Hello,

We build brushless generators for site and standby sets. We need an automatic voltage regulator that feeds the exciter field and takes both its power and its measurement from the generator's own output. We will take 20,000 a year.

It has to hold any voltage we set from 190 to 240 V AC. The field is 20 ohms. It needs 3.5 A continuously and 4 A for ten seconds after a load step. The set must build up from 10 V of residual voltage, with no battery. The same unit serves 50 and 60 Hz sets, and our fitter chooses between them without soldering. When the engine slows below 45 or 55 Hz, the voltage must fall with it. A 1 kilohm panel rheostat should trim the voltage by at least 4% each way. If its wiring comes off, the voltage must not run away.

It mounts inside our earthed terminal box, on two M4 screws set diagonally, 91 mm apart along and 59 mm across. There is room for 110 x 75 mm, and 65 mm of height including wires. Keep it under 250 g. The wall has a 44 x 8 mm window, centred 23 mm in front of the midpoint between the screws. Voltage, stability and the low-speed point are set through it with the box shut. Our harness has 6.3 x 0.8 mm push-on receptacles to IEC 61210, and fitters push them on with up to 80 N.

The air in the box reaches 60 °C and is often damp, and the wall shakes at up to 5 g. A shorted field can draw 1 kA. The unit must survive that, and the fitter must be able to restore it on site with the set stopped.

We know that you mould, stamp and assemble electrical goods. We also know that your moulds open straight, without slides, and that your press dies cut and bend but cannot coin.

Regards,
Generator engineering

---

**What the field asks of the supply**

The field sets the power stage: 3.5 A x 20 ohms is 70 V DC, and forcing at 4 A takes 80 V. The hard case is forcing with the generator set to 190 V. A single thyristor on one half wave gives at most peak / pi, which is 268.7 / 3.142 = 85.5 V at 190 V and 108 V at 240 V. That covers 80 V with about 7% in hand, before the devices' own drops. A full bridge would double the voltage, but it needs more power devices and heat sinks for voltage that this field doesn't call for at a steady 190 V.

The other candidate is a transistor chopper. It needs a working control supply before it can pass current, and at 10 V residual there is none. A thyristor needs only gate current. I feed a sensitive pilot thyristor through 100 kilohms, and it fires the main one. At 10 V the peak is 14 V, so about 0.13 mA reaches the pilot's gate. The control only ever holds firing back, so a dead control means "on", which is what build-up needs. A freewheel diode carries the field current between pulses.

The control runs from the rectified line through two 39 kilohm resistors in parallel. They shed 240² / (2 x 19,500) = 1.5 W between them and are rated 3 W each. The rheostat sits in the lower leg of the sensing divider. If its link drops off, the sensed voltage rises and the field is turned off.

**A tray fixed by two screws and a window**

The screws are 91 x 59 mm apart. With 4.5 mm from each screw to the tray's edges, the tray comes to 100 x 68 mm. The bores are 4.8 mm, in bosses that run the tray's full 16 mm height.

A cast aluminium case would take heat into the wall, but it would put earthed metal close to a circuit that is all at line potential. The two power devices lose only 2 and 2.7 W, so I choose a plastic tray and small heat sinks in the air. The tray is flame-retardant ABS with a 2 mm wall and 1 degree of draft.

The adjusters must face the wall window. Three trimmers therefore hang under the board at 18 mm pitch, over 5 mm screwdriver holes in the floor. The holes span 41 mm of the 44 mm window. Each trimmer is 4.6 mm tall and the space under the board is 6.4 mm, so 1.8 mm remains below it.

**Keeping water out and the trimmers dry**

Damp and 5 g rule out a bare board. A thin coating would seal it but wouldn't hold the tall parts, so I pot it in polyurethane. Potting everything up to the varistors' tops would add about 70 cm³, or some 70 g, which breaks the 250 g limit and buries the fuse. I stop the resin 5.5 mm above the board. That covers the power devices' feet by 0.9 mm and the dropping resistors' leads by 0.8 mm, and it grips the foot of each heat sink over 4.7 mm.

The trimmers must not be potted. Each hangs in a round well that is moulded up from the floor, with an 11 mm bore. The well's rim meets the board and has a 0.5 mm deep rebate for a bead of sealant. Two studs between the wells are heat-staked over the board and hold it down on the rims. Before staking they stand 5.6 mm above the board's seat, so they guide the board before the 4.6 mm trimmers reach the wells. Six ribs on the long walls also carry the board.

The resin goes in through a 6 mm hole in the board and rises from the floor. Air leaves through six 3 mm holes and the gap of about 1.4 mm round the board's edge.

**Eight plugs in one row**

Line, common, two field ends, two rheostat ends and one contact for each frequency make eight tabs. A flying lead from the board plugs onto the 50 Hz or the 60 Hz tab. A small switch would do the same job, but its contacts would have to live with the damp and the shaking.

The tabs stand face to face at 8.7 mm pitch. Turned edge to edge, the same 12 mm pockets and 1.9 mm walls would need about 113 mm, which is more than the room. A shroud gives each tab its own pocket and stands 5.5 mm above the tips. It goes on before soldering to keep the tabs in line, so it is glass-filled PBT, which bears that heat better than ABS. Arches along its foot let the resin in.

The tabs are stamped from 0.8 mm brass and tinned. IEC 61210 gives them a 10 degree lead-in bevel, which our dies can't coin, so I buy them from a stamper who can, perhaps at a higher price. Their legs are 1.44 mm across the corners and are pressed into 1.35 mm holes. The 80 N push gives 80 / (4.6 x 0.8) = 22 MPa at the detent hole.

**Heat**

Each device has its own sink, sawn 38 mm long from one extruded section of about 34 x 12 mm. The section's outline is about 190 mm, and 33 mm of its height is in air, so the surface is about 63 cm². At 12 W/m²K that is some 13 K/W. The diode's 2.7 W raises its sink by 35 K, to 95 °C in 60 °C air. The thyristor's 2 W gives 86 °C at its sink. Its junction runs hotter than that, and its limit is 125 °C.

Both devices have isolated flanges, so the sinks aren't live. Each is held by an M3 screw in a tapped web only 1.5 mm thick. That is three threads, so I limit the torque to 0.25 N m. The sinks stand on headed brass pins, which are pressed into ports left as extruded and then soldered to the board.

**Fault and surge**

The fuse carries mainly the thyristor's pulses, half of each cycle at most. Forcing at 4 A is therefore no more than 4 / √2 = 2.8 A rms in a 4 A fuse. It is a quick-acting ceramic 5 x 20 type that breaks 1.5 kA at 500 V. The usual 250 V one would fall 26 V short, as I estimate that the unit can be set to 265 x 1.04 = 276 V, rheostat included, and a fault could then burst it. A glass one of that size breaks far less than the 1 kA asked. It snaps into phosphor bronze clips whose jaws grip it above the resin.

Two 20 mm varistors, one across the input and one across the field, clamp at about 775 V at 100 A. The thyristor is rated 800 V, which is a thin margin, and a larger surge can pass it. Before release the surge current must be worked out, or a 1,000 V thyristor fitted.

**Making it**

At 20,000 a year the tray and the shroud earn moulds, and the clips earn dies. All moulded features open along one axis. Electronic parts, tabs, screws and receptacles are bought.

1. Reflow the surface-mounted parts. Fit pins and power devices to the sinks.
2. Press in the tabs and insert the clips and most leaded parts. Add the shroud, the supply capacitor and the sinks. Solder, then solder the trimmers from the other side and add the flying lead.
3. Test, seat the board on its sealant and stake the studs.
4. Pour and cure the resin.
5. Push in the fuse, plug the jumpers and set the trimmers on a generator.

**Check against the brief**

- Room: met. The tray is 100 x 68 mm. The sinks reach 48.8 mm and the dressed jumpers about 56 mm, against 65.
- Mass: met, at about 205 g against 250 g.
- Screws and window: met. The bores are 91 x 59 mm apart. The 5 mm screwdriver holes lie 23 mm in front of their midpoint and span 41 mm, inside the 44 x 8 mm window.
- 190 to 240 V: to be tested. I estimate a trimmer span of 150 to 265 V. The fuse is rated 500 V, so it covers the top of that span, which is 276 V with the rheostat included.
- 3.5 A continuous: met on voltage, as it takes 70 V of the 85.5 V available at 190 V, with temperatures to be tested.
- 4 A forcing: missed at the 190 V setting for all but a shallow dip. It holds on paper at a steady 190 V, but the supply is the generator itself. If a load step pulls the voltage below about 180 V, the field gets less than 4 A until it recovers. The buyer must say how deep the dip is: past about 5%, 4 A takes the full bridge, with more devices and heat sinks, and whether 110 x 75 mm holds them must be checked. The model that follows still has the single thyristor, not the bridge.
- Build-up from 10 V: to be tested. I expect firing from about 7 V.
- Choice of 50 or 60 Hz without soldering: met.
- Low-speed points of 45 and 55 Hz, and the 4% trim: to be tested.
- Lost rheostat wiring: to be tested. The divider is arranged so that the field goes off.
- Tabs to IEC 61210: met, at 6.3 x 0.8 mm and 8.4 mm of free blade against 7.8 mm, with the 10 degree lead-in bevel coined by the stamper we buy them from.
- 80 N push: met in the tab, at 22 MPa, as this brass yields at about 75 MPa even when annealed. The board under it, on its bed of resin, is to be tested.
- 1 kA fault: breaking it is met by the fuse's rating of 1.5 kA at 500 V. The thyristor's survival is to be tested: a 250 V fuse of this kind should melt at about 15 A²s, and the thyristor should bear over 300. The 500 V fuse may let more through, so it must be checked against the same 300.
- Restoring on site: met for a blown fuse. A 250 V fuse fits the same clips, so a spare 500 V one goes in the box and the instructions forbid any other. Any fault under the resin means a new unit.
- 60 °C, damp and 5 g: to be tested, above all the seal of the wells. Damp air also reaches the trimmers through the screwdriver holes, so a sealed type must be specified.
- 20,000 a year: not shown yet. It means 80 units a day over 250 working days, and the moulding, assembly, curing and test times must be worked out against that.

Two more weak spots stay open. The fuse and its clips are live and bare, so they rely on the closed box; they need an insulating cover, which isn't in the model yet. The pilot thyristor's solder pads are only about 0.8 mm apart at line voltage and rely on the resin; the spacing needed under resin must be worked out, and the pads moved apart if they fall short. A third is graver. There is no shutdown for over-excitation, so a dead control could drive the voltage up until connected loads burn. The board needs a latching over-voltage trip, separate from the control, that cuts the field's supply; its threshold and room have to be worked out.

**Runaway voltage**

Protection against a dead control is missed. The model that follows doesn't have the over-voltage trip, and that holds up release.

design.py (build123d, millimetres) builds the pieces and their assembly, and ends with product, the parts list, where each made piece names the folder of its shop programs. Its other words: bodies: what moves as one, the first standing still; joins: how the copies of a body hold; joints: a tree, each at 0 in the pose drawn; after: joints that move first; holds_by: the pair that keeps a setting, or hand, or load; flexible: thin and springy; order: each copy with the way it comes from, and how far; show: about six seconds of the product at work; stands: false if it is held, hung or bolted down; mounted: what a wall, door or bench holds; part_of: the larger machine; in_place: wound, tied or threaded where it sits; yearly: how many are made in a year; spec: the ratings, loads, sizes and flows of such a product; tools: tool points with their payload; unit: two parts of one bought reducer or screw; harnesses: wires and cables with their ends, holds and runs, cut to length.

FILE: design.py
"""Potted automatic voltage regulator for a brushless generator: 190 to 240 V AC in, 73 V DC at 3.5 A out."""
from functools import cache
from math import cos, radians, sin, tan

from build123d import *


UP = (Align.CENTER, Align.CENTER, Align.MIN)
DOWN = (Align.CENTER, Align.CENTER, Align.MAX)
DRAFT, CORE_DRAFT, ROOT_R = 1, 0.5, 0.5

# Tray and potting
TRAY_L, TRAY_W, TRAY_H, TRAY_R, WALL = 100, 68, 16, 4.5, 2
BOSS_D, BOSS_BORE = 8, 4.8  # clears an M4 screw
BOSS_XY = [(side * (TRAY_L / 2 - TRAY_R), side * (TRAY_W / 2 - TRAY_R)) for side in (-1, 1)]
LEDGE_T, LEDGE_REACH = 1.2, 5  # ribs under the board
LEDGE_X = {1: (-36, -12, 12, 36), -1: (-36, 36)}  # on the rear and the front wall
WELL_BORE, WELL_WALL, DRIVER_HOLE = 11, 1.5, 5  # dry wells round the trimmers
BEAD_W, BEAD_H = 0.8, 0.5  # a rebate round each well's rim holds the sealant
TRIMMER_PITCH, TRIMMER_Y = 18, -23
STUD_D, STUD_PLAY, STUD_HEAD_D, STUD_HEAD_H = 2.5, 0.2, 4.4, 1.3  # heat-staked, they hold the board down on the wells
STUD_XY = [(side * TRIMMER_PITCH / 2, TRIMMER_Y - 4) for side in (-1, 1)]
RESIN_Z = 15.5

# Board
BOARD_L, BOARD_W, BOARD_T, BOARD_NOTCH_R = 93, 61, 1.6, 4.5
BOARD_Z = 10  # height of its top
SEAT_Z = BOARD_Z - BOARD_T
LEAD_L, LEAD_PLAY = 3.2, 0.3  # leads end this far under the board's top
FILL_D, FILL_XY = 6, (-33.5, 1)  # the resin's nozzle reaches through the board here
AIR_D, AIR_XY = 3, [(-37, -22), (-30, 20.5), (-4, 20.5), (-4, -4), (17, -1.5), (39, 18)]  # air holes

# Shroud
POLES, POLE_PITCH = 8, 8.7
SHROUD_L, SHROUD_W, SHROUD_H = 71, 15, 20
POCKET_L, POCKET_W, POCKET_R = 6.8, 12, 1
SKIRT_H, SKIRT_T, POCKET_FLOOR = 4.7, 1.6, 1.4  # the floor dips into the resin and leaves 8.4 of each blade free
SLOT_PLAY, ARCH_L, ARCH_H = 0.7, 4, 2.5  # slots for the tabs and arches for the resin
LEAD_IN = 0.7  # funnel under each slot

# Tab: IEC 61210, 6.3 x 0.8
TAB_W, TAB_T, TAB_H, BLADE_L, TAB_CHAMFER = 6.3, 0.8, 14.5, 7.8, 1
DETENT_D, DETENT_DOWN, BEVEL_L, BEVEL_ANGLE = 1.7, 4.5, 1, 10
TAB_FOOT_W, TAB_FOOT_H, TAB_LEG_W, TAB_LEG_PITCH, TAB_HOLE = 8, 4, 1.2, 5, 1.35  # the legs' corners bite into the holes

# Heat sink
SINK_H, WEB_T, CHANNEL_W, FIN_R = 38, 1.5, 16, 0.4
FINS = [(CHANNEL_W / 2, WEB_T / 2), (CHANNEL_W / 2, 6), (8.9, 6), (9, 1.6), (11.6, 6.1), (12.4, 5.7), (11.1, 2.5),
        (16.6, 6.1), (17.1, 5.3), (13.9, 3.3), (16.9, 3.6), (17.1, 2.7), (14.3, 1.6)]  # a quarter of the section
PIN_PITCH, PORT_D, PORT_MOUTH = 25.4, 1.9, 1.2  # the ports take their pins as extruded
SCREW_D, SCREW_L, SCREW_Z, WASHER_T = 3, 6, 16.5, 1  # tightened to 0.25 N m, as the thread is only as long as the web is thick
PIN_D, PIN_GRIP, PIN_CHAMFER, COLLAR_D, COLLAR_T, PIN_HOLE = 2, 4, 0.3, 3, 0.8, 2.3  # knurled where the sink grips it

# TO-220 case with an isolated flange, measured from its hole and its back; its foot and leads lie in the resin
CASE_W, CASE_T, CASE_H, FLANGE_T, FLANGE_TOP, CASE_FOOT = 10, 4.5, 9, 1.3, 2.8, -12.7
CASE_PITCH, CASE_LEAD_Y, ANODE_STEP, CASE_HOLE = 2.54, 2.7, 4, 1.1
FLANGE_HOLE, FLANGE_NOTCH = 3.7, 1.5

FUSE_L, CAP_D, CAP_L, FUSE_Z = 20, 5.2, 5, 13
CLIP_T, CLIP_R, CLIP_BASE_L, JAW_ROOT_H = 0.35, 0.7, 4.4, 2  # the base lies on the board
JAW_LEAN, LIP_ANGLE, JAW_FLAT, LIP_L = 9, 30, 0.5, 1.2
CRADLE_ANGLE, CATCH_ANGLE = 35, 16  # a jaw wraps so far under and over the cap's middle
JAW_PRELOAD = 2  # degrees by which each jaw leans in without a fuse: 0.43 at the cap
STOP_W, TONGUE_R = 1.6, 1  # end stop
CLIP_END = CLIP_BASE_L / 2 + TONGUE_R + CLIP_T
CLIP_LEG_W, CLIP_LEG_Y, CLIP_HOLE = 1.1, 1.75, 1.8

# Leaded parts
VARISTOR = dict(d=20.5, thick=5, z=12, pitch=10, lead=1)
X_CAPACITOR = dict(size=(26.5, 7, 16.5), pitch=22.5, lead=0.8)
RAMP_CAPACITOR = dict(size=(7.2, 4.5, 9.5), pitch=5, lead=0.5)
ELECTROLYTIC = dict(d=7.6, high=11.8, z=1, pitch=3.5, lead=0.6)
CAN_R, JACKET_T, VENT_D = 0.5, 0.2, 5.2
DROPPER = dict(d=5, long=15, z=4.3, pitch=20.32, lead=0.8)
GATE_RESISTOR = dict(d=3.2, long=10, z=4.5, pitch=15.24, lead=0.6)
TRIMMER_SIZE, TRIMMER_PINS, TRIMMER_LEAD = (7, 6.6, 4.6), [(-2.54, 0), (0, 2.54), (2.54, 0)], 0.5
ROTOR_D, ROTOR_H, ROTOR_SWING = 3.2, 2, 135

# Receptacles and jumpers
SLEEVE_Z, SLEEVE_L, SLEEVE_D, BARREL_D, WIRE_D, WIRE_HOLE = 9.5, 11, 5.6, 3.4, 3.3, 2.15
LEAD_WAY = [[-42.5, 22, 21], [-42, 21.5, 28.5], [-42, 19, 35], [-42.5, 15, 41.5], [-43, 10, 46.5], [-42, 3.5, 49],
            [-38.5, -3, 50], [-32, -4.5, 52.5], [-27.5, 0.5, 54], [-25.5, 7, 52], [-25.5, 12, 46.5], [-25.5, 17, 41.5]]
LINK_WAY = [[-9.5, 18.5, 41], [-12, 14.5, 45.5], [-14.5, 10, 49], [-14, 4, 51.5], [-10, 0, 53],
            [-4, 0, 54], [0, 5, 53.5], [1.5, 10.5, 51], [1.5, 14.5, 46.5], [0.5, 18.5, 41.5]]


def on_board(x, y, turn=0):
    return Location((x, y, BOARD_Z), (0, 0, turn))


# Places
SHROUD_AT = on_board(-4, 20.5)
TAB_AT = [SHROUD_AT * place for place in GridLocations(POLE_PITCH, 0, POLES, 1)]  # 60 Hz, 50 Hz, 4, 6, 7, F-, F+, 3
PLUGGED = (2, 4, 5)
PLUG_AT = [TAB_AT[pole - 1] * Pos(Z=TAB_H - BLADE_L) for pole in PLUGGED]
SINK_AT = [place * Pos(Z=COLLAR_T) for place in (on_board(8.5, -11.5), on_board(38.3, -4.7, 90))]
PIN_AT = [sink * Pos(side * PIN_PITCH / 2, 0, -COLLAR_T) for sink in SINK_AT for side in (-1, 1)]
DIODE_AT, THYRISTOR_AT = [sink * Pos(0, WEB_T / 2, SCREW_Z) for sink in SINK_AT]
WASHER_AT = [case * Pos(Y=FLANGE_T) * Rot(X=-90) for case in (DIODE_AT, THYRISTOR_AT)]
HOLDER_AT = on_board(17.2, 1.4)
CLIP_AT = [HOLDER_AT * place for place in PolarLocations((FUSE_L - CAP_L) / 2, 2)]
VARISTOR_AT = [on_board(x, 9.8) for x in (-4.5, 17.5)]
X_CAPACITOR_AT = on_board(-15, 0.7)
RAMP_CAPACITOR_AT = on_board(-42, 3.5, 90)
ELECTROLYTIC_AT = on_board(-14.3, -13)
DROPPER_AT = [on_board(-31.5, y) for y in (-9.8, -15.2)]
GATE_RESISTOR_AT = on_board(34, -27.8)
TRIMMER_XY = [(n * TRIMMER_PITCH, TRIMMER_Y) for n in (-1, 0, 1)]  # voltage, stability, under-frequency
TRIMMER_AT = [Location((x, y, SEAT_Z), (0, 180, 0)) for x, y in TRIMMER_XY]
FLYING_LEAD_AT = on_board(-43.5, 22)

# The board's small parts: the room that each package takes in the resin, and (x, y, turn) by reference
PACKAGES = {"R0805": (3, 1.5, 0.8), "C0805": (3, 1.5, 1.2), "R2010": (6, 2.7, 1.3), "SOD-123": (4.3, 1.9, 1.7),
            "DO-41": (12.4, 2.7, 3), "SOT-23": (3.4, 3, 1.2), "SOT-223": (7.4, 6.7, 1.9), "SOIC-14": (7, 8.7, 1.9)}
AXIAL_PITCH, SOLDER_D, SOLDER_H = 10.16, 2.3, 1.2  # joints of the DO-41 diodes under the board
SMALL_PARTS = {
    "R0805": dict(R8=(-24.5, -27.5, 0), R9=(-24.5, -24, 0), R10=(-11.5, -20, 0), R11=(9, -14.1, 180), R12=(-6.3, -20, 0),
                  R13=(42.5, -1.2, 180), R14=(42.5, -3.7, 0), R15=(42.5, -10.4, 0), R16=(-3.5, -26.2, 0), R17=(-36.5, 10.7, 0),
                  R18=(16.5, -26.5, 90), R19=(20.5, -26.5, 270), R20=(13.7, -21, 270), R21=(-42.5, 10.3, 0),
                  R22=(-42.5, 12.8, 0), R24=(44.2, -28.2, 90)),
    "C0805": dict(C4=(3.2, -19.8, 180), C5=(-40, -3, 180), C6=(-11.5, -22.7, 180), C7=(-6.3, -22.7, 0), C8=(3.8, -16, 90),
                  C9=(44.2, -24.6, 270), C10=(1.5, -26.2, 0)),
    "R2010": dict(R4=(-26, -5.3, 180), R5=(-33.5, -5.3, 180), R6=(-17.5, 7, 180), R7=(-25, 7, 180), R23=(27.3, -21, 0)),
    "SOD-123": dict(D4=(-30, -25.5, 180), D5=(-18, -27.5, 0), D6=(-30, -22, 180), D7=(-31.5, 10.7, 180), D8=(13.5, -26.9, 90)),
    "DO-41": dict(D2=(-15.5, -5.3, 0), D3=(29, -12.3, 90)),
    "SOT-23": dict(Q2=(42.5, -7, 0), Q3=(-36.5, 7.3, 180), Q4=(-31.5, 7.3, 180)),
    "SOT-223": dict(Q5=(34, -26.3, 180)),
    "SOIC-14": dict(U1=(9, -19.8, 0)),
}


def tray_room():
    """The inside of the tray, without its bosses and ribs."""
    with BuildPart() as room:
        with BuildSketch(Plane.XY.offset(TRAY_H)):
            RectangleRounded(TRAY_L - 2 * WALL, TRAY_W - 2 * WALL, TRAY_R - WALL)
        extrude(amount=WALL - TRAY_H, taper=DRAFT)
        fillet(room.edges().group_by(Axis.Z)[0], ROOT_R)
    return room.part


@cache
def make_tray(staked=True):
    room = tray_room()
    with BuildPart() as tray:
        with BuildSketch(Plane.XY.offset(TRAY_H)):
            RectangleRounded(TRAY_L, TRAY_W, TRAY_R)
        extrude(amount=-TRAY_H, taper=DRAFT)
        fillet(tray.edges().group_by(Axis.Z)[0], 0.8)
        add(room, mode=Mode.SUBTRACT)
        # Mounting bosses
        with BuildSketch(Plane.XY.offset(TRAY_H)):
            with Locations(BOSS_XY):
                Circle(BOSS_D / 2)
        extrude(amount=WALL - TRAY_H, taper=-CORE_DRAFT)
        # Ledges and wells, which carry the board
        with BuildSketch(Plane.XY.offset(WALL)):
            with Locations([(x, side * (TRAY_W - WALL - LEDGE_REACH) / 2) for side, row in LEDGE_X.items() for x in row]):
                Rectangle(LEDGE_T, LEDGE_REACH)
            with Locations(TRIMMER_XY):
                Circle(WELL_BORE / 2 + WELL_WALL)
        extrude(amount=SEAT_Z - WALL, taper=CORE_DRAFT)
        with BuildSketch(Plane.XY.offset(WALL)):
            with Locations(TRIMMER_XY):
                Circle(WELL_BORE / 2)
        extrude(amount=SEAT_Z - WALL, taper=-CORE_DRAFT, mode=Mode.SUBTRACT)
        with BuildSketch(Plane.XY.offset(SEAT_Z)):
            with Locations(TRIMMER_XY):
                Circle(WELL_BORE / 2 + WELL_WALL)
                Circle(WELL_BORE / 2 + WELL_WALL - BEAD_W, mode=Mode.SUBTRACT)
        extrude(amount=-BEAD_H, mode=Mode.SUBTRACT)
        # Studs, which lead the board in before the trimmers reach their wells
        with BuildSketch(Plane.XY.offset(BOARD_Z)):
            with Locations(STUD_XY):
                Circle(STUD_D / 2)
        extrude(amount=WALL - BOARD_Z, taper=-CORE_DRAFT)
        top_d = STUD_HEAD_D if staked else STUD_D
        with BuildSketch(Plane.XY.offset(BOARD_Z)):
            with Locations(STUD_XY):
                Circle(top_d / 2)
        extrude(amount=STUD_HEAD_H * (STUD_HEAD_D / top_d) ** 2, taper=CORE_DRAFT)
        roots = tray.edges().filter_by(GeomType.CIRCLE).filter_by_position(Axis.Z, WALL - 0.1, WALL + 0.1)
        fillet([edge for edge in roots if edge.is_closed], ROOT_R)
        # Screw bores and screwdriver holes
        for top, places, d in ((TRAY_H, BOSS_XY, BOSS_BORE), (WALL, TRIMMER_XY, DRIVER_HOLE)):
            with BuildSketch(Plane.XY.offset(top)):
                with Locations(places):
                    Circle(d / 2)
            extrude(amount=-top, taper=-CORE_DRAFT, mode=Mode.SUBTRACT)
    return tray.part


def shroud_hollow():
    """The room under the pockets' floor, the arches that let the resin in, and the funnels that find the tabs."""
    with BuildPart() as hollow:
        with BuildSketch():
            RectangleRounded(SHROUD_L - 2 * SKIRT_T, SHROUD_W - 2 * SKIRT_T, POCKET_R)
        extrude(amount=SKIRT_H, taper=DRAFT)
        fillet(hollow.edges().group_by(Axis.Z)[-1], ROOT_R)
        with BuildSketch():
            with GridLocations(2 * POLE_PITCH, 0, POLES // 2, 1):
                Rectangle(ARCH_L, SHROUD_W + 2)
        extrude(amount=ARCH_H, taper=3)
        with BuildSketch(Plane.XY.offset(SKIRT_H)):
            with GridLocations(POLE_PITCH, 0, POLES, 1):
                Rectangle(TAB_T + SLOT_PLAY + 2 * LEAD_IN, TAB_W + SLOT_PLAY + 2 * LEAD_IN)
        extrude(amount=LEAD_IN, taper=45)
    return hollow.part


@cache
def make_shroud():
    hollow = shroud_hollow()
    with BuildPart() as shroud:
        with BuildSketch(Plane.XY.offset(SHROUD_H)):
            Rectangle(SHROUD_L, SHROUD_W)
        extrude(amount=-SHROUD_H)
        draft(shroud.faces().filter_by(Plane.XY, reverse=True), Plane.XY.offset(SHROUD_H), CORE_DRAFT)
        with BuildSketch(Plane.XY.offset(SHROUD_H)):
            with GridLocations(POLE_PITCH, 0, POLES, 1):
                RectangleRounded(POCKET_L, POCKET_W, POCKET_R)
        extrude(amount=SKIRT_H + POCKET_FLOOR - SHROUD_H, taper=CORE_DRAFT, mode=Mode.SUBTRACT)
        fillet(shroud.edges().group_by(Axis.Z)[1], ROOT_R)
        add(hollow, mode=Mode.SUBTRACT)
        with GridLocations(POLE_PITCH, 0, POLES, 1):
            Box(TAB_T + SLOT_PLAY, TAB_W + SLOT_PLAY, SHROUD_H, align=UP, mode=Mode.SUBTRACT)
    return shroud.part


@cache
def make_tab():
    with BuildPart() as tab:
        with BuildSketch(Plane.YZ) as blank:
            Rectangle(TAB_W, TAB_H, align=UP[1:])
            chamfer(blank.vertices().group_by(Axis.Y)[-1], TAB_CHAMFER)
            Rectangle(TAB_FOOT_W, TAB_FOOT_H, align=UP[1:])
            with GridLocations(TAB_LEG_PITCH, 0, 2, 1):
                Rectangle(TAB_LEG_W, LEAD_L, align=DOWN[1:])
            fillet(blank.vertices(), TAB_T / 2)
            with Locations((0, TAB_H - DETENT_DOWN)):
                Circle(DETENT_D / 2, mode=Mode.SUBTRACT)
        extrude(amount=TAB_T / 2, both=True)
        # The standard's lead-in bevel on both faces, coined by the stamper who supplies the tabs
        with BuildSketch(Plane.XZ):
            with Locations((TAB_T / 2, TAB_H)):
                Polygon((0, 0), (-BEVEL_L * tan(radians(BEVEL_ANGLE)), 0), (0, -BEVEL_L), align=None)
            mirror(about=Plane.YZ)
        extrude(amount=TAB_W / 2, both=True, mode=Mode.SUBTRACT)
    return tab.part


def sink_section():
    end = FINS + [(x, -y) for x, y in reversed(FINS)]
    with BuildSketch() as section:
        Polygon(*reversed(end + [(-x, -y) for x, y in end]), align=None)
        with PolarLocations(PIN_PITCH / 2, 2):
            Circle(PORT_D / 2, mode=Mode.SUBTRACT)
            Rectangle(PORT_D, PORT_MOUTH, align=(Align.MIN, Align.CENTER), mode=Mode.SUBTRACT)
        fillet(section.vertices(), FIN_R)
    return section.sketch


@cache
def make_heat_sink():
    section = sink_section()
    with BuildPart() as sink:
        extrude(section, amount=SINK_H)
        with Locations(Location((0, 0, SCREW_Z), (90, 0, 0))):
            Hole(SCREW_D / 2)  # M3, for a TO-220 case
    return sink.part


@cache
def make_sink_pin():
    with BuildPart() as pin:
        with Locations((0, 0, -LEAD_L)):
            Cylinder(PIN_D / 2, LEAD_L + COLLAR_T + PIN_GRIP, align=UP)
        chamfer(pin.edges().filter_by(GeomType.CIRCLE), PIN_CHAMFER)
        Cylinder(COLLAR_D / 2, COLLAR_T, align=UP)
    return pin.part


def jaw_path():
    """One jaw of the clip, from the middle of the base: each flat, and the angle and inside radius of the bend after it."""
    bend, seat, lean, cradle = CLIP_R + CLIP_T / 2, (CAP_D + CLIP_T) / 2, radians(JAW_LEAN), radians(CRADLE_ANGLE)
    waist_y = (seat + bend) * cos(cradle) - JAW_FLAT * sin(cradle)
    waist_z = FUSE_Z - (seat + bend) * sin(cradle) - JAW_FLAT * cos(cradle)
    leg = (waist_z - 2 * bend * sin(lean) - CLIP_T - CLIP_R) / cos(lean)
    return [(waist_y - 2 * bend * cos(lean) + leg * sin(lean), 90 + JAW_LEAN, CLIP_R), (leg, -JAW_LEAN - CRADLE_ANGLE, CLIP_R),
            (JAW_FLAT, CRADLE_ANGLE + CATCH_ANGLE, CAP_D / 2), (JAW_FLAT, -CATCH_ANGLE - LIP_ANGLE, CLIP_R)]


@cache
def make_fuse_clip():
    base, end = CLIP_T / 2, CLIP_END - CLIP_T / 2
    with BuildPart() as clip:
        # Jaws, which reach past the base on both sides of the end stop
        with BuildSketch(Plane.YZ.offset(CLIP_END)):
            with BuildLine():
                at, way = Vector(0, base), Vector(1, 0)
                for flat, angle, radius in jaw_path():
                    arc = JernArc(Line(at, at + way * flat) @ 1, way, radius + CLIP_T / 2, angle)
                    at, way = arc @ 1, arc % 1
                Line(at, at + way * LIP_L)
            trace(line_width=CLIP_T)
        extrude(amount=CLIP_END + CLIP_BASE_L / 2, dir=(-1, 0, 0))
        with Locations((CLIP_BASE_L / 2, 0)):
            Box(CLIP_END, CAP_D, JAW_ROOT_H, align=Align.MIN, mode=Mode.SUBTRACT)
        mirror(about=Plane.XZ)
        # Tongues: the end stop is bent up, and a solder leg down at each end
        for side, y, width, tip in ((1, 0, STOP_W, FUSE_Z), (1, CLIP_LEG_Y, CLIP_LEG_W, -LEAD_L), (-1, -CLIP_LEG_Y, CLIP_LEG_W, -LEAD_L)):
            with BuildSketch(Plane.XZ.offset(-y)):
                with BuildLine():
                    FilletPolyline((0, base), (side * end, base), (side * end, tip), radius=TONGUE_R + CLIP_T / 2)
                trace(line_width=CLIP_T)
            extrude(amount=width / 2, both=True)
    return clip.part


def make_varistor(d, thick, z, pitch, lead):
    with BuildPart() as varistor:
        with Locations((0, 0, z)):
            Cylinder(d / 2, thick, rotation=(90, 0, 0))
        fillet(varistor.edges().filter_by(GeomType.CIRCLE), 0.45 * thick)
        with Locations((-pitch / 2, 0, z), (pitch / 2, 0, z)):
            Cylinder(lead / 2, z + LEAD_L, align=DOWN)
    return varistor.part


def make_box_capacitor(size, pitch, lead):
    with BuildPart() as capacitor:
        Box(*size, align=UP)
        fillet(capacitor.edges().filter_by_position(Axis.Z, 1, size[2]), 0.4)
        with GridLocations(pitch, 0, 2, 1):
            Cylinder(lead / 2, LEAD_L, align=DOWN)
    return capacitor.part


def make_electrolytic(d, high, z, pitch, lead):
    with BuildPart() as can:
        with Locations((0, 0, z)):
            Cylinder(d / 2, high, align=UP)
        fillet(can.edges().sort_by(Axis.Z)[-1], CAN_R)
        # Scored vent
        with BuildSketch(Plane.XY.offset(z + high)):
            with PolarLocations(1.2, 3, start_angle=45):
                Rectangle(2.4, 0.3)
        extrude(amount=-0.2, mode=Mode.SUBTRACT)
        with Locations((-pitch / 2, 0, z), (pitch / 2, 0, z)):
            Cylinder(lead / 2, z + LEAD_L, align=DOWN)
    return can.part


def make_can_jacket(d, high, z, **_):
    """The shrunk sleeve of the electrolytic capacitor, which leaves the vent bare."""
    with BuildPart() as jacket:
        with BuildSketch(Plane.XZ):
            with BuildLine():
                side, top = (d + JACKET_T) / 2, z + high + JACKET_T / 2
                FilletPolyline((side, z), (side, top), (VENT_D / 2, top), radius=CAN_R + JACKET_T / 2)
            trace(line_width=JACKET_T)
        revolve(axis=Axis.Z)
    return jacket.part


def make_resistor(d, long, z, pitch, lead):
    with BuildPart() as resistor:
        with Locations((-3 / 8 * long, 0, z), (3 / 8 * long, 0, z)):
            Cylinder(d / 2, long / 4, rotation=(0, 90, 0))
        fillet(resistor.edges().filter_by(GeomType.CIRCLE), d / 4)
        with Locations((0, 0, z)):
            Cylinder(0.46 * d, 3 / 4 * long, rotation=(0, 90, 0))
        with BuildLine(Plane.XZ):
            FilletPolyline((-pitch / 2, -LEAD_L), (-pitch / 2, z), (pitch / 2, z), (pitch / 2, -LEAD_L), radius=2)
        with BuildSketch(Plane((-pitch / 2, 0, -LEAD_L))):
            Circle(lead / 2)
        sweep()
    return resistor.part


def make_flange():
    # The metal back of a TO-220 case, parted from the chip by a ceramic plate inside; its film of thermal grease is left out
    with BuildPart() as flange:
        with BuildSketch(Plane.XZ):
            with Locations((0, CASE_FOOT)):
                Rectangle(CASE_W, FLANGE_TOP - CASE_FOOT, align=UP[1:])
            Circle(FLANGE_HOLE / 2, mode=Mode.SUBTRACT)
            with GridLocations(CASE_W, 0, 2, 1):
                Circle(FLANGE_NOTCH / 2, mode=Mode.SUBTRACT)
        extrude(amount=-FLANGE_T)
    return flange.part


def make_power_device(anode_lead):
    """Body and leads of a TO-220 case. The thyristor's middle lead is stepped forward to part the pads on the board."""
    tip, knee = -SCREW_Z - COLLAR_T - LEAD_L, CASE_FOOT - 2
    with BuildPart() as case:
        with Locations((0, (FLANGE_T + CASE_T) / 2, CASE_FOOT)):
            Box(CASE_W, CASE_T - FLANGE_T, CASE_H, align=UP)
        with Locations((-CASE_PITCH, CASE_LEAD_Y, tip), (CASE_PITCH, CASE_LEAD_Y, tip)):
            Box(0.8, 0.5, CASE_FOOT - tip, align=UP)
        if anode_lead:
            with BuildSketch(Plane.YZ):
                with BuildLine():
                    front = CASE_LEAD_Y + ANODE_STEP
                    FilletPolyline((CASE_LEAD_Y, CASE_FOOT), (CASE_LEAD_Y, knee), (front, knee), (front, tip), radius=1)
                trace(line_width=0.5)
            extrude(amount=0.4, both=True)
    return case.part


def make_screw():
    with BuildPart() as screw:
        Cylinder(2.8, 2.4, align=UP)
        fillet(screw.edges().sort_by(Axis.Z)[-1], 1.3)
        Cylinder(SCREW_D / 2, SCREW_L, align=DOWN)
        chamfer(screw.edges().sort_by(Axis.Z)[0], 0.35)
        with BuildSketch(Plane.XY.offset(2.4)):
            Rectangle(2.8, 0.7)
            Rectangle(0.7, 2.8)
        extrude(amount=-1.4, mode=Mode.SUBTRACT)
    return screw.part


def make_lock_washer():
    # A split ring, drawn flat and closed
    with BuildPart() as washer:
        Cylinder(2.8, WASHER_T, align=UP)
        Hole(1.55)
    return washer.part


def make_fuse():
    with BuildPart() as fuse:
        with GridLocations(FUSE_L - CAP_L, 0, 2, 1):
            Cylinder(CAP_D / 2, CAP_L, rotation=(0, 90, 0))
        Cylinder(2.4, FUSE_L - CAP_L, rotation=(0, 90, 0))
    return fuse.part


def make_trimmer():
    with BuildPart() as trimmer:
        Box(*TRIMMER_SIZE, align=UP)
        with Locations((0, 0, TRIMMER_SIZE[2])):
            Hole(ROTOR_D / 2 + 0.05, ROTOR_H)
        with Locations(TRIMMER_PINS):
            Cylinder(TRIMMER_LEAD / 2, LEAD_L, align=DOWN)
    return trimmer.part


def make_rotor():
    with BuildPart() as rotor:
        with Locations((0, 0, TRIMMER_SIZE[2])):
            Cylinder(ROTOR_D / 2, ROTOR_H, align=DOWN)
            Box(2.6, 0.6, 0.9, align=DOWN, mode=Mode.SUBTRACT)
            Box(0.6, 2, 0.9, align=DOWN, mode=Mode.SUBTRACT)
    return rotor.part


def make_receptacle():
    """IEC 61210 receptacle for a 6.3 x 0.8 tab: a flat back, two rolled edges and a crimp barrel."""
    strip, roll, flare, nip = 0.4, 1.3, 1.5, 0.15  # the tab spreads the rolls by the nip
    with BuildPart() as receptacle:
        with BuildSketch():
            with BuildLine():
                back, edge = -(TAB_T + strip) / 2, TAB_W / 2 + strip
                side = FilletPolyline((back, 0), (back, edge), (TAB_T / 2 - nip, edge), radius=strip)
                JernArc(side @ 1, (1, 0), roll, -180)
            trace(line_width=strip)
        extrude(amount=BLADE_L, dir=(0, 0, 1))
        mirror(about=Plane.XZ)
        # The mouth is flared
        with BuildSketch(Plane.XZ):
            Polygon((back, 0), (TAB_T, 0), (TAB_T / 2 - nip, flare), (-TAB_T / 2, flare), align=None)
        extrude(amount=TAB_W / 2, both=True, mode=Mode.SUBTRACT)
        with Locations(Location((back, 0, BLADE_L - DETENT_DOWN), (0, 90, 0))):
            Cone(DETENT_D / 2, DETENT_D / 4, 0.5, align=UP)  # catches in the tab's hole
        with Locations((back, 0, BLADE_L)):
            Box(strip, 3, SLEEVE_Z - BLADE_L, align=UP)
        with Locations((0, 0, SLEEVE_Z)):
            Cylinder(BARREL_D / 2, SLEEVE_L / 2, align=UP)
    return receptacle.part


def make_sleeve():
    mouth, barrel, wall = SLEEVE_D / 2, BARREL_D / 2, 0.7
    with BuildPart() as sleeve:
        with BuildSketch(Plane.XZ):
            with Locations((0, SLEEVE_Z)):
                Polygon((barrel, 0), (barrel + wall, 0), (barrel + wall, 5), (mouth, 7), (mouth, SLEEVE_L),
                        (mouth - wall, SLEEVE_L), (mouth - wall, 7), (barrel, SLEEVE_L / 2), align=None)
        revolve(axis=Axis.Z)
        fillet(sleeve.edges().group_by(Axis.Z)[-1], 0.25)
    return sleeve.part


# Reference on the board: maker, sizes and place of each two-lead part that stands out of the resin
LEADED = {"RV1": (make_varistor, VARISTOR, VARISTOR_AT[0]), "RV2": (make_varistor, VARISTOR, VARISTOR_AT[1]),
          "C1": (make_box_capacitor, X_CAPACITOR, X_CAPACITOR_AT), "C2": (make_electrolytic, ELECTROLYTIC, ELECTROLYTIC_AT),
          "C3": (make_box_capacitor, RAMP_CAPACITOR, RAMP_CAPACITOR_AT), "R1": (make_resistor, DROPPER, DROPPER_AT[0]),
          "R2": (make_resistor, DROPPER, DROPPER_AT[1]), "R3": (make_resistor, GATE_RESISTOR, GATE_RESISTOR_AT)}


def board_holes():
    """For each reference: the drill, and the (x, y) of its holes in the order of its pins."""
    outer = [(CASE_PITCH, CASE_LEAD_Y), (-CASE_PITCH, CASE_LEAD_Y)]
    rows = [(ref, sizes["lead"] + LEAD_PLAY, at, [(s * sizes["pitch"] / 2, 0) for s in (-1, 1)]) for ref, (_, sizes, at) in LEADED.items()]
    rows += [(f"J{n}", TAB_HOLE, at, [(0, s * TAB_LEG_PITCH / 2) for s in (-1, 1)]) for n, at in enumerate(TAB_AT, 1)]
    rows += [(f"RV{n}", TRIMMER_LEAD + LEAD_PLAY, at, TRIMMER_PINS) for n, at in enumerate(TRIMMER_AT, 3)]
    rows += [(f"H{n}", PIN_HOLE, at, [(0, 0)]) for n, at in enumerate(PIN_AT, 1)]
    foot = (CLIP_BASE_L / 2 + CLIP_END) / 2
    rows += [("F1", CLIP_HOLE, Location(), [(at * Pos(s * foot, s * CLIP_LEG_Y)).position for at in CLIP_AT for s in (-1, 1)]),
             ("Q1", CASE_HOLE, THYRISTOR_AT, [outer[0], (0, CASE_LEAD_Y + ANODE_STEP), outer[1]]),
             ("D1", CASE_HOLE, DIODE_AT, outer), ("J9", WIRE_HOLE, FLYING_LEAD_AT, [(0, 0)])]
    return {ref: (drill, [tuple((at * Pos(pin)).position)[:2] for pin in pins]) for ref, drill, at, pins in rows}


def board_outline():
    with BuildSketch() as outline:
        Rectangle(BOARD_L, BOARD_W)
        with Locations(BOSS_XY):
            Circle(BOARD_NOTCH_R, mode=Mode.SUBTRACT)
        fillet(outline.vertices(), 1)
        for d, places in ((FILL_D, [FILL_XY]), (AIR_D, AIR_XY), (STUD_D + STUD_PLAY, STUD_XY)):
            with Locations(places):
                Circle(d / 2, mode=Mode.SUBTRACT)
    return outline.sketch


def make_board():
    outline, holes = board_outline(), board_holes()
    with BuildPart() as board:
        with BuildSketch():
            add(outline)
            for drill, places in holes.values():
                with Locations(places):
                    Circle(drill / 2, mode=Mode.SUBTRACT)
        extrude(amount=BOARD_T)
    return board.part


def make_potting():
    room, outline = tray_room(), board_outline()
    embedded = [make_tray(), SHROUD_AT * make_shroud(), DIODE_AT * make_power_device(False), THYRISTOR_AT * make_power_device(True)]
    embedded += [at * make(**sizes) for make, sizes, at in LEADED.values()] + [ELECTROLYTIC_AT * make_can_jacket(**ELECTROLYTIC)]
    for make, places in ((make_tab, TAB_AT), (make_heat_sink, SINK_AT), (make_sink_pin, PIN_AT), (make_fuse_clip, CLIP_AT),
                         (make_trimmer, TRIMMER_AT), (make_flange, (DIODE_AT, THYRISTOR_AT))):
        embedded += [at * make() for at in places]
    with BuildPart() as potting:
        add(room)
        split(bisect_by=Plane.XY.offset(RESIN_Z), keep=Keep.BOTTOM)
        extrude(Pos(Z=SEAT_Z) * outline, amount=BOARD_T, mode=Mode.SUBTRACT)
        # Wells, stud holes and screw bores stay dry; the sealant is drawn as part of the resin
        with Locations(TRIMMER_XY):
            Cylinder((WELL_BORE + WELL_WALL - BEAD_W) / 2, SEAT_Z, align=UP, mode=Mode.SUBTRACT)
        with Locations([on_board(*xy) for xy in STUD_XY]):
            Cylinder((STUD_D + STUD_PLAY) / 2, BOARD_T, align=DOWN, mode=Mode.SUBTRACT)
        with Locations(BOSS_XY):
            Cylinder((BOSS_BORE + BOSS_D) / 4, TRAY_H, align=UP, mode=Mode.SUBTRACT)
        # Rooms of all that the resin flows round; its top is level, without menisci
        for package, places in SMALL_PARTS.items():
            with Locations([on_board(*place) for place in places.values()]):
                Box(*PACKAGES[package], align=UP, mode=Mode.SUBTRACT)
        with Locations([on_board(*place) * Pos(Z=-BOARD_T) for place in SMALL_PARTS["DO-41"].values()]):
            with GridLocations(AXIAL_PITCH, 0, 2, 1):
                Cylinder(SOLDER_D / 2, SOLDER_H, align=DOWN, mode=Mode.SUBTRACT)
        with Locations(FLYING_LEAD_AT):
            Cylinder(WIRE_D / 2, RESIN_Z, align=UP, mode=Mode.SUBTRACT)
        for part in embedded:
            add(part, mode=Mode.SUBTRACT)
    return potting.part


if __name__ == "__main__":
    varistor, dropper = make_varistor(**VARISTOR), make_resistor(**DROPPER)
    flange, washer, screw = make_flange(), make_lock_washer(), make_screw()
    trimmer, rotor, receptacle, sleeve = make_trimmer(), make_rotor(), make_receptacle(), make_sleeve()
    assembly = Compound(children=[
        Location() * make_tray(),  # Tray-1
        Pos(Z=SEAT_Z) * make_board(),  # Board-1
        Location() * make_potting(),  # Potting-1
        SHROUD_AT * make_shroud(),  # Shroud-1
        *[at * make_tab() for at in TAB_AT],  # Terminal tab
        *[at * make_heat_sink() for at in SINK_AT],  # Heat sink
        *[at * make_sink_pin() for at in PIN_AT],  # Sink pin
        *[at * make_fuse_clip() for at in CLIP_AT],  # Fuse clip
        HOLDER_AT * Pos(Z=FUSE_Z) * make_fuse(),  # Fuse-1
        DIODE_AT * make_power_device(False),  # Diode-1
        DIODE_AT * flange,  # Diode flange-1
        THYRISTOR_AT * make_power_device(True),  # Thyristor-1
        THYRISTOR_AT * flange,  # Thyristor flange-1
        *[at * washer for at in WASHER_AT],  # Lock washer
        *[at * Pos(Z=WASHER_T) * screw for at in WASHER_AT],  # Screw
        *[at * varistor for at in VARISTOR_AT],  # Varistor
        X_CAPACITOR_AT * make_box_capacitor(**X_CAPACITOR),  # Line capacitor-1
        RAMP_CAPACITOR_AT * make_box_capacitor(**RAMP_CAPACITOR),  # Ramp capacitor-1
        ELECTROLYTIC_AT * make_electrolytic(**ELECTROLYTIC),  # Supply capacitor-1
        ELECTROLYTIC_AT * make_can_jacket(**ELECTROLYTIC),  # Capacitor jacket-1
        *[at * dropper for at in DROPPER_AT],  # Dropping resistor
        GATE_RESISTOR_AT * make_resistor(**GATE_RESISTOR),  # Gate resistor-1
        *[at * trimmer for at in TRIMMER_AT],  # Trimmer
        *[at * rotor for at in TRIMMER_AT],  # Trimmer rotor
        *[at * receptacle for at in PLUG_AT],  # Receptacle
        *[at * sleeve for at in PLUG_AT],  # Receptacle sleeve
    ])


def copies(name, count):
    return [f"{name}-{n}" for n in range(1, count + 1)]


def put(names, way=(0, 0, 1), travel=45):
    return {"put": names, "from": way, "travel": travel}


def sink_group(n, device, way):
    """A sink gets its pins and its device before it goes on the board."""
    return {"group": f"sink {n}", "steps": [
        {"put": [f"Heat sink-{n}"]}, put([f"Sink pin-{2 * n - 1}", f"Sink pin-{2 * n}"], (0, 0, -1), 10),
        put([f"{device}-1", f"{device} flange-1"], way, 15), put([f"Lock washer-{n}"], way, 15), put([f"Screw-{n}"], way, 15)]}


def plug_end(n):
    mouth = (PLUG_AT[n - 1] * Pos(Z=SLEEVE_Z + SLEEVE_L - 2.5)).position
    return {"on": f"Terminal tab-{PLUGGED[n - 1]}", "drawn": f"Receptacle-{n}", "by": "spade 6.3", "at": tuple(mouth), "out": [0, 0, 1]}


JUMPER = "1.5 mm2 600 V white"
SETTINGS = ("voltage", "stability", "under-frequency")
INSERTED = [*copies("Terminal tab", POLES), *copies("Fuse clip", 2), *copies("Varistor", 2), *copies("Dropping resistor", 2),
            "Gate resistor-1", "Line capacitor-1", "Ramp capacitor-1"]
SOLDERED = [*INSERTED, *copies("Sink pin", 4), *copies("Trimmer", 3), "Supply capacitor-1", "Diode-1", "Thyristor-1"]
POTTED = [*INSERTED, *copies("Heat sink", 2), "Capacitor jacket-1", "Diode-1", "Thyristor-1", "Tray-1", "Board-1", "Shroud-1"]
DIODE = "rectifier diode STTH1210DI 1000 V 12 A TO-220AC, flange isolated for 2500 V, loss 2.7 W"
THYRISTOR = "thyristor S8020L 800 V 20 A TO-220AB, flange isolated for 2500 V, loss 2 W"  # bears over 300 A2s; the fuse must let less through
TRIMMER, RECEPTACLE = "cermet trimmer potentiometer 7 mm, single turn", "insulated crimp receptacle 6.3 x 0.8, 1.5 to 2.5 mm2"
CAN = "electrolytic capacitor 47 uF 63 V 105 C, 8 x 12"

product = {
    "name": "Generator automatic voltage regulator",
    "yearly": 20000,
    "pieces": {
        "Tray": {"folder": "tray", "material": "ABS V0", "finish": "#cfccc6 plastic"},
        "Board": {"folder": "board", "material": "FR4", "finish": "green plastic"},
        "Potting": {"folder": "potting", "material": "cast polyurethane", "finish": "#060608 plastic"},
        "Shroud": {"folder": "shroud", "material": "PBT-GF30 V0", "finish": "#1c1d22 plastic"},
        "Terminal tab": {"bought": "solder tab IEC 61210 6.3 x 0.8, two legs, coined bevel", "material": "brass C260", "finish": "tin", "grams": 0.7},
        "Heat sink": {"folder": "heat_sink", "material": "aluminium 6063-T6", "finish": "black anodised"},
        "Sink pin": {"folder": "sink_pin", "material": "brass C260", "finish": "tin"},
        "Fuse clip": {"folder": "fuse_clip", "material": "phosphor bronze", "finish": "tin", "flexible": True},
        "Fuse": {"bought": "quick-acting ceramic fuse 5x20 4 A 500 V, breaks 1.5 kA", "material": "ceramic", "finish": "nickel", "grams": 1},
        "Diode": {"bought": DIODE, "material": "epoxy", "finish": "black plastic", "grams": 0.7},
        "Diode flange": {"bought": DIODE, "material": "copper", "finish": "tin", "grams": 1.3},
        "Thyristor": {"bought": THYRISTOR, "material": "epoxy", "finish": "black plastic", "grams": 0.7},
        "Thyristor flange": {"bought": THYRISTOR, "material": "copper", "finish": "tin", "grams": 1.3},
        "Lock washer": {"bought": "spring lock washer DIN 7980 size 3", "material": "spring steel", "finish": "zinc steel", "grams": 0.1},
        "Screw": {"bought": f"ISO7045 M{SCREW_D}x{SCREW_L}"},
        "Varistor": {"bought": "disc varistor 20 mm 300 V AC", "material": "ceramic", "finish": "#d9cb12 plastic", "grams": 6},
        "Line capacitor": {"bought": "film capacitor X2 220 nF 305 V AC", "material": "PBT", "finish": "#737d88 plastic", "grams": 4},
        "Ramp capacitor": {"bought": "film capacitor 330 nF 5% 63 V", "material": "PBT", "finish": "#737d88 plastic", "grams": 0.5},
        "Supply capacitor": {"bought": CAN, "material": "aluminium", "finish": "aluminium", "grams": 1},
        "Capacitor jacket": {"bought": CAN, "material": "PET", "finish": "#16324a plastic", "grams": 0.1},
        "Dropping resistor": {"bought": "metal oxide resistor 39k, rated 3 W", "material": "ceramic", "finish": "#7657d6 paint", "grams": 1.2},
        "Gate resistor": {"bought": "metal oxide resistor 100k, rated 1 W", "material": "ceramic", "finish": "#7657d6 paint", "grams": 0.4},
        "Trimmer": {"bought": TRIMMER, "material": "PBT", "finish": "blue plastic", "grams": 0.5},
        "Trimmer rotor": {"bought": TRIMMER, "material": "PBT", "finish": "white plastic", "grams": 0.1},
        "Receptacle": {"bought": RECEPTACLE, "material": "brass", "finish": "tin", "grams": 0.8, "flexible": True},
        "Receptacle sleeve": {"bought": RECEPTACLE, "material": "PVC", "finish": "#0a6fc2 plastic", "grams": 0.2},
    },
    "bodies": {"unit": ["Tray-1"], **{name: [f"Trimmer rotor-{n}"] for n, name in enumerate(SETTINGS, 1)}},
    "joins": [
        *[[name, "Board-1", "solder"] for name in SOLDERED],
        *[[f"Sink pin-{n}", f"Heat sink-{(n + 1) // 2}", "press"] for n in range(1, 5)],
        *[[tab, "Board-1", "press"] for tab in copies("Terminal tab", POLES)],
        ["Tray-1", "Board-1", "stake"],
        ["Board-1", "Tray-1", "glue"],  # sealant on the rims of the wells
        *[["Potting-1", name, "glue"] for name in POTTED],
        # Jaws and rolled edges also clamp what their catch or dimple holds
        *[["Fuse-1", clip, "snap"] for clip in copies("Fuse clip", 2)],
        *[[f"Receptacle-{n}", f"Terminal tab-{pole}", "snap"] for n, pole in enumerate(PLUGGED, 1)],
    ],
    "joints": [{"name": name, "type": "hinge", "on": "unit", "moves": name, "at": tuple(at.position), "axis": [0, 0, 1],
                "range": [-ROTOR_SWING, ROTOR_SWING], "holds_by": [f"Trimmer-{n}", f"Trimmer rotor-{n}"]}
               for n, (name, at) in enumerate(zip(SETTINGS, TRIMMER_AT), 1)],
    "harnesses": [
        {"name": "Frequency lead", "after": "@circuit",
         "ends": {"common": {"board": "Board-1", "ref": "J9", "out": [0, 0, 1]}, "plug": plug_end(1)},
         "runs": [{"via": ["common", 98, *LEAD_WAY, "plug"], "dressed": True}],
         "wires": [["RAMP>HZ50", "common.1", "plug.1", JUMPER, 0.001]]},
        {"name": "Rheostat link",
         "ends": {"six": plug_end(2), "seven": plug_end(3)},
         "runs": [{"via": ["six", 71, *LINK_WAY, "seven"], "dressed": True}],
         "wires": [["SENSE>TRIM", "six.1", "seven.1", JUMPER, 0.001]]},
    ],
    "order": [
        sink_group(1, "Diode", (0, 1, 0)),
        sink_group(2, "Thyristor", (-1, 0, 0)),
        {"group": "circuit", "steps": [{"put": ["Board-1"]}, put(INSERTED),
                                       put(["Shroud-1"]),  # it keeps the tabs in line while they are soldered
                                       put(["Supply capacitor-1", "Capacitor jacket-1"]), put(["@sink 1"]), put(["@sink 2"]),
                                       *[put([f"Trimmer-{n}", f"Trimmer rotor-{n}"], (0, 0, -1), 10) for n in (1, 2, 3)]]},
        {"put": ["Tray-1"]},
        put(["@circuit"]),
        {"put": ["Potting-1"], "in_place": "poured"},
        put(["Fuse-1"]),
        *[put([f"Receptacle-{n}", f"Receptacle sleeve-{n}"]) for n in (1, 2, 3)],  # already crimped to their wires
    ],
    "show": [{"move": {"voltage": -ROTOR_SWING}, "seconds": 1.5}, {"move": {"voltage": 40}, "seconds": 2},
             {"move": {"stability": 60}, "seconds": 1.2}, {"move": {"under-frequency": -60}, "seconds": 1.2}],
    "part_of": "brushless generator",
    "stands": False,
    "mounted": ["Tray-1"],
    "spec": {"size": [TRAY_L, TRAY_W, None], "grams": 205, "volts": 240, "amps": 3.5, "watts": 255, "ka": 1.5, "hz": 50,  # or 60
             "watts_lost": 8, "cooling": "AN", "ip": "IP00",
             "mates": [["Fuse-1", "fuse 5x20"], ["Fuse clip-1", "holder 5x20"], ["Terminal tab-8", "tab 6.3x0.8"], ["Tray-1", "holes 108.5"],
                       # The trimmers are set from outside the shut terminal box, through this window in its wall
                       ["Tray-1", "wall window 44x8", [0, TRIMMER_Y, 0], [0, 0, -1]]],
             "loads": [{"on": "Terminal tab-8", "newtons": 80, "way": [0, 0, -1]}],  # a receptacle is pushed on
             "swap": {"pull": [0, 0, 1], "grip": "Fuse-1", "live": False, "tools": True}},
}
